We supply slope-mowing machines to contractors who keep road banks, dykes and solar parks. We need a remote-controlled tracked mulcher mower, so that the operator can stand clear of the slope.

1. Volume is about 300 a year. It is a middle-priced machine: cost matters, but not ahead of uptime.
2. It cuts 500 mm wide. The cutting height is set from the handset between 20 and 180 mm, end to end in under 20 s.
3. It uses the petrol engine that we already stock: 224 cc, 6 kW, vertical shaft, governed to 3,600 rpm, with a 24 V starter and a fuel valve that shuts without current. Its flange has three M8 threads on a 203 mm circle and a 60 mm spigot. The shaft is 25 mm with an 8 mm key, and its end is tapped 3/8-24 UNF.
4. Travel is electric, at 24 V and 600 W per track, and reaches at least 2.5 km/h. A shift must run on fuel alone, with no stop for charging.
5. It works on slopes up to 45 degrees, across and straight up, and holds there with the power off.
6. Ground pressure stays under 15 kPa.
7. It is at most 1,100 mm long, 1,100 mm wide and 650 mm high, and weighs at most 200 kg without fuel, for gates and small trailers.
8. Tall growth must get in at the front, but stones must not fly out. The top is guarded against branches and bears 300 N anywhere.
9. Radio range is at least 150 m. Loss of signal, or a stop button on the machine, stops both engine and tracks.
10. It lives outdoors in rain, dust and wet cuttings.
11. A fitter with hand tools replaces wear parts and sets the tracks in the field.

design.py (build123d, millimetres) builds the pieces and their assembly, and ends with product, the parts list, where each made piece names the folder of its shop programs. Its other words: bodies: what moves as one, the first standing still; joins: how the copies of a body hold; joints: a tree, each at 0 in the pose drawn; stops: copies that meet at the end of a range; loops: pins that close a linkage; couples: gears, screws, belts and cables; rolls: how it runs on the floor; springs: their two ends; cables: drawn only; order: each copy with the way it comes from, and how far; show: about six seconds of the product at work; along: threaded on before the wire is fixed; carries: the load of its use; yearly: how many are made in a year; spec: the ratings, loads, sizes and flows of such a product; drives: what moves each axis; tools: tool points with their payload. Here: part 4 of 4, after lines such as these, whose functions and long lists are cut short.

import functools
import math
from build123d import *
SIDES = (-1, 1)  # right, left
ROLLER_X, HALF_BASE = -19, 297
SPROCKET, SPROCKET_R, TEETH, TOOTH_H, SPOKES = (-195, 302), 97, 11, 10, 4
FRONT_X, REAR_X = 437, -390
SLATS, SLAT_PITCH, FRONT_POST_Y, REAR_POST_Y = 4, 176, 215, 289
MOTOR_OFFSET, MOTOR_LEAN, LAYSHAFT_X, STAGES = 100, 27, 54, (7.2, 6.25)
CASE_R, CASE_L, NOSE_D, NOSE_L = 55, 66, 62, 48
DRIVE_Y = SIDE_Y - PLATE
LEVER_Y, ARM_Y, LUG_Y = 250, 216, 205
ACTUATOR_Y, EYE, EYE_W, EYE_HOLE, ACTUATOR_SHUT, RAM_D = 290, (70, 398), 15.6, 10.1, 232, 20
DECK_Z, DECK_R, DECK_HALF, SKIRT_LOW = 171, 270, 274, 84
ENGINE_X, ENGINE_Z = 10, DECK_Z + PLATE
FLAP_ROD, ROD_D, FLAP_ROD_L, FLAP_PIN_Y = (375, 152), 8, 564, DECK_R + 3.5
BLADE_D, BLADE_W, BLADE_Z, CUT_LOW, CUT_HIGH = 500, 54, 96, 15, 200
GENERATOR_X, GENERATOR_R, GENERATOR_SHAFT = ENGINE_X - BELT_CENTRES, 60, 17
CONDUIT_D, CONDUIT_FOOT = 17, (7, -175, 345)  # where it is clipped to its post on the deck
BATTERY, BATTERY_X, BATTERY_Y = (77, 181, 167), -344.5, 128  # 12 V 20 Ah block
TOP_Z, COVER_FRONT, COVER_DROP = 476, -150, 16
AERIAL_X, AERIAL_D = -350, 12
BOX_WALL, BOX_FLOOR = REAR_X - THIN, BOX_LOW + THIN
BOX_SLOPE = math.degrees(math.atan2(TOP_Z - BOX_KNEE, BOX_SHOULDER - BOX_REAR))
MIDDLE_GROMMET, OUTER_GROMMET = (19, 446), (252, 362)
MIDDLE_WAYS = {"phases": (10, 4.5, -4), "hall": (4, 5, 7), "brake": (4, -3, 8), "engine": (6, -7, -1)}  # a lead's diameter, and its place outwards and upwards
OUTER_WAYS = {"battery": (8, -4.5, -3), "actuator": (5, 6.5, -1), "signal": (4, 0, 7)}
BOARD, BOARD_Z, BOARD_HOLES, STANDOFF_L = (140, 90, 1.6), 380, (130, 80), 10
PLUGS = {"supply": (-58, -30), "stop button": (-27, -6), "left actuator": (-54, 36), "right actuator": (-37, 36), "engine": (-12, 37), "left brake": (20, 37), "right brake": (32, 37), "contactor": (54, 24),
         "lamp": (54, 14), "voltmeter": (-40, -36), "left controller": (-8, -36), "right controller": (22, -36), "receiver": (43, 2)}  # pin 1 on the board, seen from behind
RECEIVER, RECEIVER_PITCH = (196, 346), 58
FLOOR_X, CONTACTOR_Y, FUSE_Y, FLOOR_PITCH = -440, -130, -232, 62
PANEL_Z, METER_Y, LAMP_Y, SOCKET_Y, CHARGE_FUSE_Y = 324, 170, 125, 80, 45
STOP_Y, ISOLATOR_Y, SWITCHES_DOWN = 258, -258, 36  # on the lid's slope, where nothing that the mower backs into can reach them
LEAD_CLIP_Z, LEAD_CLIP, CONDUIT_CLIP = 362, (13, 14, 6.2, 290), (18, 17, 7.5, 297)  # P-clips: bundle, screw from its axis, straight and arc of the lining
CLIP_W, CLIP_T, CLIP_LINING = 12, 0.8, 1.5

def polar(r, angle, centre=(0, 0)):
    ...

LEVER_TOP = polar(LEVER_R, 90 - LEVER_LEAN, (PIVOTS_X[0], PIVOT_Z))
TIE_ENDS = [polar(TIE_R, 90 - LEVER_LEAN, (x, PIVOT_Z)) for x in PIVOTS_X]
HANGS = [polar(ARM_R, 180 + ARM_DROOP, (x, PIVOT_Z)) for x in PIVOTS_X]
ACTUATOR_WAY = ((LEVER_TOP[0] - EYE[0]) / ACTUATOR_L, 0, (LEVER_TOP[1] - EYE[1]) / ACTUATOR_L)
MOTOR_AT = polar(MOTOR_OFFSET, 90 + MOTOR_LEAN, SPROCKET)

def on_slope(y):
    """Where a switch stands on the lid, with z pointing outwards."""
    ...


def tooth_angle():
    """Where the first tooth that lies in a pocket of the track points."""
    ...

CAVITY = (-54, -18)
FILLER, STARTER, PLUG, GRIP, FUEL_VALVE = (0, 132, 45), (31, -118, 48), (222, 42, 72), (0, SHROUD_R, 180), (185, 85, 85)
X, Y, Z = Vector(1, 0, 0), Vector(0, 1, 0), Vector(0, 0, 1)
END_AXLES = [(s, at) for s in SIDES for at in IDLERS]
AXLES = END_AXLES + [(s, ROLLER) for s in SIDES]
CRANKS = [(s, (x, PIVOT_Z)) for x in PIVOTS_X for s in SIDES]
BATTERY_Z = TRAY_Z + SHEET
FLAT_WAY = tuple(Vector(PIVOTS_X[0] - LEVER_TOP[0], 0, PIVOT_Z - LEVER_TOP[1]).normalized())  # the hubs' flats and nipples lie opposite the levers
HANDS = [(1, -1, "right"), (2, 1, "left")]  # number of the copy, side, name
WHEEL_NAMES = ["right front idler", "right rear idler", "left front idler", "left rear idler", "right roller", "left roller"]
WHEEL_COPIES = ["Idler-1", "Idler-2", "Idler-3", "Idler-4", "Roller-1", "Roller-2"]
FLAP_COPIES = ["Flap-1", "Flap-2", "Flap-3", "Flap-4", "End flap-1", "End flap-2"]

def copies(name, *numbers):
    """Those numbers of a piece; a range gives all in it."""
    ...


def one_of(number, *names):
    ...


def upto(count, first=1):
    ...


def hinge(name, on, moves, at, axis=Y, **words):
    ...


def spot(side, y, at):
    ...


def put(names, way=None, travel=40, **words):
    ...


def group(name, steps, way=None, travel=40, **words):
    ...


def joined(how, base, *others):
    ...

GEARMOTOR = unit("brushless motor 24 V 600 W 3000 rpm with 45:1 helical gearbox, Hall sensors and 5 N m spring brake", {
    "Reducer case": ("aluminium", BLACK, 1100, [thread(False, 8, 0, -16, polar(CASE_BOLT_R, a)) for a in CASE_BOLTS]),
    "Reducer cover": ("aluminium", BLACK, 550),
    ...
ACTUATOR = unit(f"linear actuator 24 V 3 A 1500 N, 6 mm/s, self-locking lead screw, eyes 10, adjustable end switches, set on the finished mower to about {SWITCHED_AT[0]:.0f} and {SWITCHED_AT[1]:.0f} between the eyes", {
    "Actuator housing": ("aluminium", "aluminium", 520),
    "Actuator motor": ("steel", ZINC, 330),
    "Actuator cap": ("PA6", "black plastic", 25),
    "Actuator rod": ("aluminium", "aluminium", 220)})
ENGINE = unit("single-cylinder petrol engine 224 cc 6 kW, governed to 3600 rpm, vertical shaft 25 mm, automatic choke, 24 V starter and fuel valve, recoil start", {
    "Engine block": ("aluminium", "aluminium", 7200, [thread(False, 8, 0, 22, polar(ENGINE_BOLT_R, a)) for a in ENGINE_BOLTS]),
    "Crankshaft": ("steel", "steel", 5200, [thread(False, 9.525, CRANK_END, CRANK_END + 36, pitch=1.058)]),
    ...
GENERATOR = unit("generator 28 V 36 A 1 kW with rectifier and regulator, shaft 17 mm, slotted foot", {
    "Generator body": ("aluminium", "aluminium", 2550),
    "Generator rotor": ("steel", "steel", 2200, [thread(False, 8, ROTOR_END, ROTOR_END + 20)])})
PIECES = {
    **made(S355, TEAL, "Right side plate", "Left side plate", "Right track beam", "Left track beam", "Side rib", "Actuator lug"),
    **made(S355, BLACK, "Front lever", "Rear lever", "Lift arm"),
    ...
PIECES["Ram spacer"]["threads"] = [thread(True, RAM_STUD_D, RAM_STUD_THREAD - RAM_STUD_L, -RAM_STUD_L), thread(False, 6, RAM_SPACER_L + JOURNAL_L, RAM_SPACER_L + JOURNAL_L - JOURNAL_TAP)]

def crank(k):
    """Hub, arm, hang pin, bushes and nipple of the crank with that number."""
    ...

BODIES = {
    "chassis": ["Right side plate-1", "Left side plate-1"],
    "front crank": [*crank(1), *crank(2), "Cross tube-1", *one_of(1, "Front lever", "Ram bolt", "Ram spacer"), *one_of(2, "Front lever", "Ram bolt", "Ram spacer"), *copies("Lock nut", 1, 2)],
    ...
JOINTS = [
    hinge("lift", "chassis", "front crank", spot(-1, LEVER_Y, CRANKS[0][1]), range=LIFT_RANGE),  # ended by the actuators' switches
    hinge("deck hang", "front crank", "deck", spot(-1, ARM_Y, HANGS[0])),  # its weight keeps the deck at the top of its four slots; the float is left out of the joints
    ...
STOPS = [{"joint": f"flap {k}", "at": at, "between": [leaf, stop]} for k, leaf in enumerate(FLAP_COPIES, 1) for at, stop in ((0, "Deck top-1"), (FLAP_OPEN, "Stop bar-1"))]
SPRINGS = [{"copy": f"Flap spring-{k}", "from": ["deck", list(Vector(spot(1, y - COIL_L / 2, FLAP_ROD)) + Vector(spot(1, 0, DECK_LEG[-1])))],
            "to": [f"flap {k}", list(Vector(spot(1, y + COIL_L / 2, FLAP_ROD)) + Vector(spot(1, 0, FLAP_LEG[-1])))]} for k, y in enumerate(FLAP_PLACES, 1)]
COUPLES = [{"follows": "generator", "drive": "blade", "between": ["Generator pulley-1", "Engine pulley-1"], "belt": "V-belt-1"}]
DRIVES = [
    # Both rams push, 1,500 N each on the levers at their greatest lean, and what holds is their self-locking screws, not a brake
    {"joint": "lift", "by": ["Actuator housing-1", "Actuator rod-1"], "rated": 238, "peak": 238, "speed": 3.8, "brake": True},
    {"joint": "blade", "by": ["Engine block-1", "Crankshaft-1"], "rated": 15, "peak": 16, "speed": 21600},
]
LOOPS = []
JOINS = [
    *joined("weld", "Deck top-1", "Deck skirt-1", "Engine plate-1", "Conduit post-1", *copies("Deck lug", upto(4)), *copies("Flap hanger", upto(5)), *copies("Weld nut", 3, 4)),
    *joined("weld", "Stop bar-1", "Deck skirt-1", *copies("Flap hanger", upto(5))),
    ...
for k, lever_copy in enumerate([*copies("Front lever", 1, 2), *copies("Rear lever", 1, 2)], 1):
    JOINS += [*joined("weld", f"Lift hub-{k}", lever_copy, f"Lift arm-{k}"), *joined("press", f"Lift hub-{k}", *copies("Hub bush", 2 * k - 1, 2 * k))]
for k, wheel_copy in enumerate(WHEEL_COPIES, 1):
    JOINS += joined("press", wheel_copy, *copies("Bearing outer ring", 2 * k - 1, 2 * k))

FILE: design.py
for n, s, hand in HANDS:
    pair, (side_plate, beam) = (2 * n - 1, 2 * n), (f"{hand.title()} {name}-1" for name in ("side plate", "track beam"))
    JOINS += [
        *joined("weld", side_plate, beam, "Battery tray-1", "Tray back-1", *one_of(n, "Rail web", "Rail cap", "Side rib", "Actuator lug", "Weld nut"), *copies("Gusset", *pair)),
        *joined("press", side_plate, f"Rail nut-{n}"),
        *joined("glue", f"Battery strap-{n}", *copies("Battery pad", upto(4 * n, 4 * n - 3))),
        *joined("weld", f"Rail web-{n}", f"Rail cap-{n}", "Crossmember-1"),
        *joined("weld", beam, f"Beam cheek-{n}", *copies("Gusset", *pair), *copies("Tension lug", *pair)),
        *joined("press", beam, *copies("Guard nut", upto(3 * n, 3 * n - 2))),
        *joined("weld", f"Rear post-{n}", f"Rear foot-{n}"),
        *joined("press", f"Cover stay-{n}", f"Cover nut-{n}"),
        *joined("press", f"Cover bracket-{n}", f"Cover nut-{2 + n}"),
    ]
    BODIES |= {
        f"{hand} sprocket": one_of(n, "Sprocket", "Sprocket key", "Sprocket washer", "Sprocket nut", "Output shaft"),
        f"{hand} layshaft": [f"Layshaft-{n}"],
        f"{hand} rotor": [f"Motor rotor-{n}"],
        f"{hand} rear crank": [*crank(2 + n), f"Rear lever-{n}"],
        f"{hand} tie rod": [f"Tie rod-{n}", *copies("Tie washer", *pair), *copies("Split pin", *pair)],
        f"{hand} actuator": one_of(n, "Actuator housing", "Actuator motor", "Actuator cap"),
        f"{hand} ram": [f"Actuator rod-{n}"],
    }
    JOINTS += [
        hinge(f"{hand} track", "chassis", f"{hand} sprocket", spot(s, DRIVE_Y, SPROCKET)),
        hinge(f"{hand} layshaft", "chassis", f"{hand} layshaft", spot(s, DRIVE_Y + CAVITY[0], polar(LAYSHAFT_X, 90 + MOTOR_LEAN, SPROCKET))),
        hinge(f"{hand} rotor", "chassis", f"{hand} rotor", spot(s, DRIVE_Y - CASE_L, MOTOR_AT)),
        hinge(f"{hand} rear crank", "chassis", f"{hand} rear crank", spot(s, LEVER_Y, CRANKS[2][1])),
        hinge(f"{hand} tie rod", "front crank", f"{hand} tie rod", spot(s, LEVER_Y, TIE_ENDS[0])),
        hinge(f"{hand} actuator", "chassis", f"{hand} actuator", spot(s, ACTUATOR_Y, EYE)),
        {"name": f"{hand} ram", "type": "slide", "on": f"{hand} actuator", "moves": f"{hand} ram", "at": spot(s, ACTUATOR_Y, LEVER_TOP), "axis": list(ACTUATOR_WAY)},
    ]
    LOOPS += [{"between": between, "at": at, "axis": list(Y)} for between, at in (
        ([f"{hand} rear crank", "deck"], spot(s, ARM_Y, HANGS[1])),
        ([f"{hand} tie rod", f"{hand} rear crank"], spot(s, LEVER_Y, TIE_ENDS[1])),
        ([f"{hand} ram", "front crank"], spot(s, ACTUATOR_Y, LEVER_TOP)))]
    COUPLES += [
        {"follows": f"{hand} layshaft", "drive": f"{hand} track", "ratio": -STAGES[0], "between": one_of(n, "Layshaft", "Output shaft"), "unit": True},
        {"follows": f"{hand} rotor", "drive": f"{hand} layshaft", "ratio": -STAGES[1], "between": one_of(n, "Motor rotor", "Layshaft"), "unit": True},
        *[{"follows": WHEEL_NAMES[k - 1], "drive": f"{hand} track", "between": [WHEEL_COPIES[k - 1], f"Sprocket-{n}"], "belt": f"Track-{n}"} for k in (*pair, 4 + n)],
    ]
    DRIVES.append({"joint": f"{hand} track", "by": one_of(n, "Motor stator", "Motor rotor"), "rated": 81, "peak": 190, "speed": 400, "brake": True})  # 1.91 N m x 45 x 0.95; 2.6 km/h


def chassis_steps():
    steps = [put("Battery tray-1"), put(copies("Tray nut", upto(4)), -Z), *group("tray back", [put("Tray back-1"), put(copies("Tray nut", upto(8, 5)), X, 20)], -X)]
    for n, s, hand in HANDS:
        out, pair = Y * s, (2 * n - 1, 2 * n)
        steps += group(f"{hand} side", [put(f"{hand.title()} side plate-1"), put(one_of(n, "Weld nut", "Rail nut"), -Z), put(f"Side rib-{n}", -out)], out, 100)
        steps += [put(f"Rail web-{n}", -Z, 100), put(f"Rail cap-{n}", X), put(f"Actuator lug-{n}", Z), put(f"{hand.title()} track beam-1", out, 100),
                  put(copies("Guard nut", upto(3 * n, 3 * n - 2)), -out), put(f"Beam cheek-{n}", -Z, 100), put(copies("Gusset", *pair), out, 150), put(copies("Tension lug", *pair), out)]
    return steps + group("crossmember", [put("Crossmember-1"), put(copies("Rack boss", upto(3)), Z)], X, 80)


def running_gear_steps():
    steps = []
    for k, (s, at) in enumerate(AXLES, 1):
        out, bearing = Y * s, lambda number: one_of(number, "Bearing inner ring", "Bearing outer ring")
        steps += group(WHEEL_NAMES[k - 1], [put(WHEEL_COPIES[k - 1]), put(bearing(2 * k - 1), out, 60), put(f"Wheel spacer-{2 * k - 1}", -out), put(f"Bearing spacer-{k}", out, 50), put(bearing(2 * k), out),
                                            put(f"Circlip-{k}", out), put(f"Wheel spacer-{2 * k}", out)], -Z, 160)
        if k <= len(END_AXLES):
            end = X if at[0] > ROLLER_X else -X
            steps += [put(f"Idler axle-{k}", -out, 130), put(f"Sleeve washer-{k}", out), put(f"Tension sleeve-{k}", out), put(f"End washer-{k}", out), put(f"End bolt-{k}", out),
                      put(f"Tension nut-{k}", out), put(f"Tension screw-{k}", -end, 80)]
        else:
            steps += [put(f"Roller axle-{k - len(END_AXLES)}", -out, 130), put(f"End washer-{k}", out), put(f"End bolt-{k}", out)]
    for n, s, hand in HANDS:
        out, parts = Y * s, [*one_of(n, *[name for name in GEARMOTOR if name != "Output bearing"]), *copies("Output bearing", 2 * n - 1, 2 * n)]
        key_x, key_z = polar(1, tooth_angle())
        steps += [put(parts, path=[list(out * -122), list(Z * 200)]), put(copies("Reducer bolt", upto(4 * n, 4 * n - 3)), out), put(f"Sprocket key-{n}", (key_x, 0, key_z), 20),
                  put(f"Sprocket-{n}", out, 120), put(f"Sprocket washer-{n}", out), put(f"Sprocket nut-{n}", out)]
    return steps + [*group("splash plate", [put("Splash plate-1"), put(copies("Splash nut", 1, 2), Z)], path=[list(X * 200), list(Z * 200)]), put(copies("Splash bolt", 1, 2), -Z, 200)]


def crank_steps(k, lever_copy):
    out = Y * CRANKS[k - 1][0]
    return [put(f"Lift hub-{k}"), put(f"Lift arm-{k}", -out), put(lever_copy, out)]


def bush_steps(k):
    """Once the crank is welded and coated, and its hubs and pin holes are reamed in one jig."""
    out = Y * CRANKS[k - 1][0]
    return [put(f"Hub bush-{2 * k - 1}", -out), put(f"Hub bush-{2 * k}", out), put(f"Grease nipple-{k}", FLAT_WAY)]


def deck_steps():
    deck = [put("Deck top-1"), put("Deck skirt-1", -Z, 100), put(["Engine plate-1", "Conduit post-1", *copies("Deck lug", upto(4))], Z), put(copies("Flap hanger", upto(5)), -Z, 80), put("Stop bar-1", -Z, 80),
            put(copies("Deck nut", upto(4)), Z), put([*copies("Deck nut", 5, 6), *copies("Relay nut", 1, 2), *copies("Weld nut", 3, 4)], -Z, 100),
            put(FLAP_COPIES, -Z, 100), put(copies("Flap spring", upto(6)), -Z, 100), put("Flap rod-1", Y, FLAP_ROD_L + 10),
            put("Rod washer-1", -Y), put("Rod washer-2", Y), put(copies("Rod pin", 1, 2), in_place="opened")]
    deck += group("front crank", [*group("right front crank", crank_steps(1, "Front lever-1")), put("Cross tube-1", Y, 100), *group("left front crank", crank_steps(2, "Front lever-2"), Y, 100),
                                  *bush_steps(1), *bush_steps(2)], Z, 120)
    for n, s, hand in HANDS:
        deck += [*group(f"{hand} rear crank", [*crank_steps(2 + n, f"Rear lever-{n}"), *bush_steps(2 + n)], Z, 120), put(copies("Shoulder screw", n, 2 + n), Y * -s)]
    steps = group("deck", deck, -Z, 420)
    for n, s, hand in HANDS:
        out, pair = Y * s, (2 * n - 1, 2 * n)
        steps += [put(copies("Hub shim", 2 * n, 2 * n + 4), -Z),
                  *group(f"{hand} front pin", [put(f"Pivot pin-{n}"), put(f"Hub shim-{2 * n - 1}", out, 120)], path=[list(out * -115), list(X * -60), list(Z * 200)]),
                  *group(f"{hand} rear pin", [put(f"Pivot pin-{2 + n}"), put(f"Hub shim-{2 * n + 3}", out, 120)], path=[list(out * -115), list(Z * 200)]),
                  put(copies("Pivot washer", n, 2 + n), out, 15), put(copies("End bolt", 6 + n, 8 + n), out),
                  put(f"Tie rod-{n}", -out, 35), put(copies("Tie washer", *pair), out, 12), put(copies("Split pin", *pair), in_place="opened"),
                  put(f"Ram spacer-{n}", out), put(f"Lock nut-{n}", -out), put(one_of(n, *ACTUATOR), out, turn={"at": spot(s, ACTUATOR_Y, LEVER_TOP), "axis": list(Y), "angle": 10}),
                  put(f"Ram bolt-{n}", out), put(f"Eye bolt-{n}", -out), put(f"Eye nut-{n}", out)]
    return steps + [
        put(copies("Track", 1, 2), in_place="wound"),  # endless: laid on with the idlers slid in, once the pivot bolts behind them are tight
        *[step for n, s, hand in HANDS for step in (put(f"Sprocket guard-{n}", Y * s), put(copies("Guard bolt", upto(3 * n, 3 * n - 2)), Y * s))],
        put(one_of(1, *GENERATOR), path=[list(Z * 40), list(X * 40), list(Z * 300)]), put(copies("Generator bolt", 1, 2), Z, 300),
        put(["Starter solenoid-1", "Ignition relay-1"], Z, 350), put([*copies("Deck bolt", 5, 6), *copies("Relay screw", 1, 2)], Z, 350),
        put(one_of(1, "Conduit clip", "Conduit clip lining"), Z, 200), put("Clip screw-1", -X),
        put(one_of(1, *ENGINE), Z, 400), put(copies("Engine bolt", upto(3)), -Z, 100),
        put(["Crankshaft key-1", "Generator key-1"], X, 20), put(["Engine pulley-1", "Generator pulley-1"], -Z, 100), put("Pulley washer-1", -Z, 80), put("Pulley bolt-1", -Z, 100),
        put("V-belt-1", in_place="wound"),  # endless: laid on with the generator slid forward
        *group("blade hub", [put("Blade hub-1"), put(copies("Drive pin", 1, 2), -Z)], -Z, 100), put("Belt guard-1", -Z, 100), put(copies("Deck bolt", upto(4)), -Z, 100),
        put("Blade-1", -Z), put("Blade washer-1", -Z), put("Blade bolt-1", -Z, 60)]


def top_steps():
    frame = [put("Box frame-1"), put(copies("Cover nut", upto(10, 5)), X), put(copies("Cover nut", upto(14, 11)), -Z)]
    box = [put("Box body-1"), put(copies("Box nut", upto(6)), X), put(copies("Box nut", upto(10, 7)), -Z), put(copies("Standoff", upto(4)), X), put("Clip nut-1", -X)]
    for n, s, hand in HANDS:
        box += [put(f"Box end-{n}", Y * s), *group(f"{hand} bracket", [put(f"Cover bracket-{n}"), put(f"Cover nut-{2 + n}", -Z)], X)]
    on_lid = (Z - X).normalized()
    box += [*group("frame", frame, on_lid), put([*copies("Grommet", 1, 2), *copies("Outer grommet", 1, 2)], -X), put([*copies("Motor controller", 1, 2), "Receiver-1", "Control board-1"], -X, 100),
            put([*copies("Box screw", upto(6)), *copies("Board screw", upto(4))], -X, 100), put(["Contactor-1", "Main fuse-1"], path=[list(Z * 25), list(X * -100)]), put(copies("Box screw", upto(10, 7)), Z),
            put(one_of(1, "Lead clip", "Lead clip lining"), X), put("Clip screw-2", X), put("Lid gasket-1", on_lid)]
    off_slope = Vector(spot(1, 0, polar(1, 90 + BOX_SLOPE)))
    lid = [put("Box lid-1"), put(["Voltmeter-1", "Signal lamp-1", "Charge fuse-1"], -X, 60), put("Charge socket-1", X, 60), put([*copies("Panel nut", 2, 3), "Socket nut-2"], X, 60), put("Socket nut-1", -X, 50),
           put(one_of(1, "Stop button body", "Stop button head"), off_slope, 60), put(["Panel nut-1", "Isolator-1"], -off_slope, 60), put("Panel nut-4", off_slope, 50), put("Stop button contacts-1", -off_slope)]
    rack = [put("Rack hoop-1"), put("Rack hoop-2", -X), put(copies("Rack slat", upto(SLATS)), Z), put([*copies("Front post", 1, 2), *copies("Rear post", 1, 2)], -Z), put(["Foot strip-1", *copies("Rear foot", 1, 2)], -Z)]
    steps = [*group("rear box", box, -X, 80), put(copies("Bay bolt", upto(8, 5)), -X, 100), *group("lid", lid, on_lid, 120), put(copies("Cover screw", upto(10, 5)), -X), put(copies("Cover screw", upto(14, 11)), Z),
             put(copies("Battery pad", 9, 10), path=[list(X * 20), list(Z * 300)]), put(copies("Battery", 1, 2), Z, 300)]  # they lift out again once cover, rack and straps are off
    for n, s, hand in HANDS:
        steps += [*group(f"{hand} strap", [put(f"Battery strap-{n}"), put(copies("Battery pad", 4 * n - 3, 4 * n - 2), -Z, 200), put(f"Battery pad-{4 * n - 1}", Y), put(f"Battery pad-{4 * n}", -Y)], Z, 300), put(copies("Bay bolt", 2 * n - 1, 2 * n), Z, 300),
                  *group(f"{hand} stay", [put(f"Cover stay-{n}"), put(f"Cover nut-{n}", -Z)], Z), put(f"Bay bolt-{8 + n}", Z)]
    return steps + [
        put(["Conduit tie-1", "Lead tie-1"], in_place="tied"),
        *group("rack", rack, Z, 200), put(copies("Rack bolt", upto(3)), path=[list(Z * 40), list(X * 100)]),
        *[put(f"Rack bolt-{3 + n}", path=[list(Z * 110), list(Y * s * 300)]) for n, s, hand in HANDS],
        *group("cover", [put("Motor cover-1"), put("Aerial-1", Z), put("Aerial nut-1", -Z)], path=[list(Z * 17), list(X * 40), list(Y * 800)]), put(copies("Cover screw", upto(4)), Z, 20),
        *group("bumper", [put("Bumper-1"), put("Bumper cap-1", -Y), put("Bumper cap-2", Y), put(copies("Crush tube", upto(4)), -X)], X, 100), put(copies("Bumper bolt", upto(4)), X)]


def wiring(d, *corners, body="chassis"):
    """Points along straight runs, with bends of over three diameters' radius at the corners."""
    points = [Vector(c) for c in corners]
    ways = [(b - a).normalized() for a, b in zip(points, points[1:])]
    through = [(points[0], ways[0])]
    for corner, before, after in zip(points[1:], ways, ways[1:]):
        setback = 3.2 * d * math.tan(math.radians(before.get_angle(after) / 2))
        through += [(corner - before * setback, before), (corner + after * setback, after)]
    return [[body, [round(v, 1) for v in point], [round(v, 3) for v in way]] for point, way in [*through, (points[-1], ways[-1])]]


def cable(d, colour, *corners, body="chassis"):
    return {"d": d, "finish": f"{colour} rubber", "through": wiring(d, *corners, body=body)}


def from_plug(name, reach, along=2):
    """The first two corners of a lead that leaves that plug of the board backwards, so far from pin 1."""
    y, z = -PLUGS[name][0] - along, BOARD_Z + PLUGS[name][1]
    return (REAR_X - STANDOFF_L - BOARD[2] - 7, y, z), (reach, y, z)


def in_conduit(shift=(0, 0, 0)):
    return [[body, list(Vector(point) + Vector(shift)), list(way)] for body, point, way in CONDUIT]


def engine_lead(d, colour, shift, in_bay, on_deck):
    return {"d": d, "finish": f"{colour} rubber", "through": [*wiring(d, *in_bay), *in_conduit(shift), *wiring(d, *on_deck, body="deck")]}


def through(side, name, *xs):
    """Corners at those x on the line of a lead's way through its grommet."""
    (y, z), ways = (MIDDLE_GROMMET, MIDDLE_WAYS) if name in MIDDLE_WAYS else (OUTER_GROMMET, OUTER_WAYS)
    return [(x, side * (y + ways[name][1]), z + ways[name][2]) for x in xs]


def drive_cables(s, hand):
    """Phases, Hall sensors and brake pass the middle grommet, and the actuator's lead the outer one."""
    sided = lambda *corners: [(x, s * y, z) for x, y, z in corners]
    return [
        cable(10, "black", *sided((-423, 95, 436)), *through(s, "phases", -427, -350), *sided((-290, 30, 406), (-288, 152, 406))),
        cable(4, "grey", *sided((-408, 95, 442)), *through(s, "hall", -410, -350), *sided((-335, 30, 446), (-225, 60, 439), (-225, 152, 439))),
        cable(4, "black", *from_plug(f"{hand} brake", -434), *through(s, "brake", -434, -368), *sided((-338, 14, 454), (-318, 20, 395), (-262, 75, 395), (-262, 116, 395))),
        cable(5, "black", *from_plug(f"{hand} actuator", -444), *sided((-444, 170, 411), (-441, 222, 378)), *through(s, "actuator", -432, -335),
              *sided((-315, 266, 451), (-205, 266, 451), (-168, 267, 402), (-140, 266, 352), (0, 265, 352), (50, 284, 436), (86, 284, 436))),
        cable(5, "grey", *from_plug(f"{hand} controller", -430, 6), *sided((-430, 45, 368), (-420, 75, 395), (-420, 95, 395))),
    ]


POLE_X, POLES_Y, POLE_Z = BATTERY_X + 24, [BATTERY_Y + s * 76 for s in SIDES], BATTERY_Z + BATTERY[2] - 7
FUSE_STUDS, CONTACTOR_STUDS = ([(FLOOR_X, y + s * half, BOX_FLOOR + high) for s in SIDES] for y, half, high in ((FUSE_Y, 15, 32), (CONTACTOR_Y, 11.5, 58)))
BATTERY_POLE, GENERATOR_POLE = ([tuple((on_slope(ISOLATOR_Y) * Pos(s * 12, row * 9, -44)).position) for s in SIDES] for row in (1, -1))  # the isolator's studs
STOP_CONTACTS = tuple((on_slope(STOP_Y) * Pos(5, 0, -47)).position)
CLIP_X = REAR_X + LEAD_CLIP[0] / 2 + CLIP_LINING + CLIP_T
CONDUIT = [("chassis", (-275, -251, 459), (1, 0, 0)), ("chassis", (-235, -251, 459), (1, 0, 0)), ("chassis", (-180, -253, 427), (0.45, 0, -0.89)), ("chassis", (-170, -253, 407), (0.45, 0, -0.89)),
           ("chassis", (-135, -205, 355), (0.7, 0.7, 0)), ("deck", (-45, -160, 428), (1, 0, 0)), *[("deck", (*CONDUIT_FOOT[:2], z), (0, 0, -1)) for z in (376, 330)]]

#   Battery, 24 V 20 Ah: two blocks in series with no tap between them, behind the 80 A fuse. They float on the generator (28 V, 36 A), which the
#     isolator's second pole parts from them, or are charged through the socket (7 A) and its 10 A fuse. With the key out, nothing on the deck is live.
#   Main, 24 V, 60 A rated, 16 mm2: battery, fuse, isolator, contactor; then 10 mm2 to each motor controller (30 A rated, 70 A peak).
#     Board and socket have their minus at a controller's supply terminal; controllers and generator at the battery.
#     Each track motor: three phases of 6 mm2 and a five-core Hall lead from its controller. The board sets speed, reverse and hold, and reads tacho and fault (J11, J12).
#   Starter, 24 V 40 A, 10 mm2: from behind the contactor through the solenoid, so that key and stop button both cut it; the engine is earthed to the generator's minus.
#   Control, 24 V 9 A: from the isolator to the board (J1) and its 10 A fuse; feeds voltmeter (J10) and both actuators (K1, K2; J2, J3; 3 A each).
#   Safe, 24 V 3 A: the control rail after the stop button (J4); feeds all relay coils, so that the button cuts every drive.
#     K5: contactor (J8), lamp (J9) and the plus of the brakes, each of which has its own switch in its minus (Q9, Q10; J6, J7; 0.75 A each).
#     K3: starter solenoid (J5). K4: ignition relay and fuel valve (J5); without current the one earths the magneto, and the other shuts the jet.
#   Logic, 5 V 1 A: the board's converter; feeds microcontroller and receiver (J13), whose coax runs to the aerial.
#   Plugs: supply JST VH, actuators Mini-Fit Jr, stop button Micro-Fit, voltmeter JST PH; JST XH with 2 ways for contactor and lamp, 3 for the brakes,
#     4 for the engine, 6 for the controllers and 8 for the receiver. A lead fits only sockets of its own pin-out.
CABLES = [
    cable(8, "red", (POLE_X, 6 - POLES_Y[0], POLE_Z), (POLE_X, POLES_Y[0] - 6, POLE_Z)),
    cable(8, "red", (POLE_X, -POLES_Y[1] - 6, POLE_Z), *through(-1, "battery", POLE_X, FLOOR_X), FUSE_STUDS[0]),
    cable(8, "red", FUSE_STUDS[1], (FLOOR_X, -217, 340), (-462, -270, 372), BATTERY_POLE[0]),
    cable(8, "red", BATTERY_POLE[1], (-454, -246, 392), (-454, -141.5, 392), CONTACTOR_STUDS[0]),
    cable(6, "red", GENERATOR_POLE[0], BATTERY_POLE[0]),
    cable(6, "red", CONTACTOR_STUDS[1], (-434, -118.5, 368), (-434, -236, 368), (-401, -236, 382), (-401, -236, 420), (-401, -215, 420)),
    cable(6, "red", CONTACTOR_STUDS[1], (-446, -112, 364), (-462, -60, 384), (-462, 236, 384), (-412, 236, 396), (-412, 215, 396)),
    cable(8, "black", (POLE_X, POLES_Y[1] + 6, POLE_Z), *through(1, "battery", POLE_X, -423), (-423, 247.5, 420), (-423, 215, 420)),
    cable(6, "black", (-412, 215, 426), (-412, 235, 426), (-463, 232, 420), (-463, -234, 412), (-418, -235, 396), (-418, -215, 396)),
    cable(3, "red", *from_plug("supply", -426, 0), (-426, 58, 326), (-410, -60, 326), (-410, -228, 340), (-426, -240, 380), BATTERY_POLE[1]),
    cable(3, "black", *from_plug("supply", -421, 4), (-434, 80, 362), (-434, 226, 362), (-432, 226, 432), (-423, 215, 432)),
    cable(4, "black", *from_plug("stop button", -436), (-438, 180, 372), (-452, 240, 372), (-434, 268, 396), STOP_CONTACTS),
    cable(3, "black", *from_plug("lamp", -439), (-439, -56, 346), (-416, 70, 314), (-418, LAMP_Y, PANEL_Z), (-436, LAMP_Y, PANEL_Z)),
    cable(3, "black", *from_plug("voltmeter", -421), (-421, 60, 334), (-421, 145, 334), (-422, METER_Y, PANEL_Z), (-438, METER_Y, PANEL_Z)),
    cable(3, "black", *from_plug("contactor", -438), (-438, -70, 336), (-404, -100, 310), (-404, CONTACTOR_Y, 300), (-419, CONTACTOR_Y, 300)),
    cable(5, "grey", *from_plug("receiver", -434), (-434, 40, 354), (-430, RECEIVER[0] - 8, 350), (-406, RECEIVER[0] - 8, 350)),
    cable(4, "black", (AERIAL_X, 0, TOP_Z - 14), (AERIAL_X, 0, 448), (-302, 0, 448), (-302, 40, 462), (-302, 244, 462), *through(1, "signal", -345, -408), (-408, 232, 372), (-426, 208, 344), (-406, 208, 344)),
    cable(3, "red", (-464, SOCKET_Y, PANEL_Z - 3), (-452, SOCKET_Y, PANEL_Z - 3), (-452, CHARGE_FUSE_Y + 7, PANEL_Z)),
    cable(3, "red", (-444, CHARGE_FUSE_Y, PANEL_Z), (-432, CHARGE_FUSE_Y, PANEL_Z), (-440, -60, 310), (-467, -96, 310), (-467, -180, 310), FUSE_STUDS[1]),
    cable(3, "black", (-464, SOCKET_Y, PANEL_Z + 3), (-448, SOCKET_Y, PANEL_Z + 3), (-452, SOCKET_Y, 356), (-452, 222, 356), (-452, 225, 410), (-423, 225, 410), (-423, 215, 410)),
    *[lead for n, s, hand in HANDS for lead in drive_cables(s, hand)],
    {"d": 6, "finish": "red rubber", "through": [["deck", [GENERATOR_X - 20, 0, DECK_Z + 118], list(Z)], *wiring(6, (-292, 3, 430), (-305, 3, 332), (CLIP_X, 3, 332), (CLIP_X, 3, 380), (-366, 12, 410), *through(1, "engine", -366, -446),
                                                                                                           (-458, -16, 406), (-454, -205, 403), (-428, -238, 384), (-409, -248, 400), GENERATOR_POLE[1])]},
    {"d": 6, "finish": "black rubber", "through": [["deck", [GENERATOR_X - 20, -18, DECK_Z + 110], list(Z)], *wiring(6, (-292, -3, 430), (-305, -3, 332), (CLIP_X, -3, 332), (CLIP_X, -3, 390), (POLE_X - 6, -3, 384), (POLE_X, POLES_Y[1], 386), (POLE_X, POLES_Y[1], POLE_Z + 5))]},
    cable(6, "black", (GENERATOR_X + 10, -28, DECK_Z + 110), (GENERATOR_X + 10, -75, DECK_Z + 108), (-100, -75, 205), (-53, -62, 205), body="deck"),
    {"d": CONDUIT_D, "finish": "black plastic", "through": in_conduit()},  # corrugated, and drawn smooth
    engine_lead(6, "red", (0, 3.5, 0), [CONTACTOR_STUDS[1], (-440, -104, 362), (-450, -40, 384), *through(-1, "engine", -452, -330), (-302, -12, 463), (-302, -247.5, 461), (-280, -247.5, 459)],
                [(7, -171.5, 325), (7, -171.5, 290), (-69.5, -165, 270), (-69.5, -165, 227)]),
    engine_lead(4, "grey", (0, -3.5, 0), [*from_plug("engine", -438), (-438, -222, 420), (-438, -252, 392), *through(-1, "signal", -420, -348), (-325, -254.5, 459), (-280, -254.5, 459)],
                [(7, -178.5, 325), (7, -178.5, 290), (-6, -170, 230), (-6, -170, DECK_Z + 30)]),
    cable(3, "black", (-20, -168, 192), (-43, -168, 192), body="deck"),
    cable(3, "black", (-6, -158, DECK_Z + 30), (-6, -158, 222), (-22, -110, 258), (-22, -79, 258), body="deck"),
    cable(3, "black", (8, -156, 190), (12, -140, 188), (40, -130, 185), (150, -110, 185), (195, -40, 185), (195, 85, 195), (195, 85, ENGINE_Z + FUEL_VALVE[2] - 40), body="deck"),
    cable(6, "red", (-50.5, -165, 227), (-50.5, -165, 256), (0, -192, 243), (41, -192, 243), (41, -160, 243), body="deck"),
]

product = {
    "name": "Radio-controlled tracked mulching mower",
    "yearly": 300,
    "pieces": PIECES,
    "bodies": BODIES,
    "joins": JOINS,
    "joints": JOINTS,
    "stops": STOPS,
    "springs": SPRINGS,
    "loops": LOOPS,
    "couples": COUPLES,
    "drives": DRIVES,
    "tools": [{"on": "Blade-1", "at": [ENGINE_X, 0, BLADE_Z], "payload_kg": 0}],
    "rolls": {"along": list(X), "wheels": []},
    "cables": CABLES,
    "order": [*chassis_steps(), *running_gear_steps(), *deck_steps(), *top_steps()],  # every screw without a lock nut is set with medium threadlocker
    "show": [
        {"move": {"lift": -18, "blade": 1080}, "seconds": 1.5},
        {"move": {"roll": TEETH * 60, "right track": 360, "left track": 360, "blade": 3240, **{f"flap {k}": 50 for k in upto(6)}}, "seconds": 2, "steady": True},
        {"move": {"lift": 24, "blade": 3960, **{f"flap {k}": 0 for k in upto(6)}}, "seconds": 1.5},
        {"move": {"roll": 0, "right track": 0, "left track": 0, "lift": 0}, "seconds": 1.5},
    ],
    "carries": [{"on": copies("Rack slat", upto(SLATS)), "newtons": 300}],  # the rack is a guard, and its load is an estimate
    # It stands on 60 degrees across a slope. Straight uphill it tips at 49 with the deck down, 45 as drawn and 42 with the deck fully raised, so steep banks are mown across
    "spec": {"grams": 183000, "volts": 24, "watts": 1200},
}
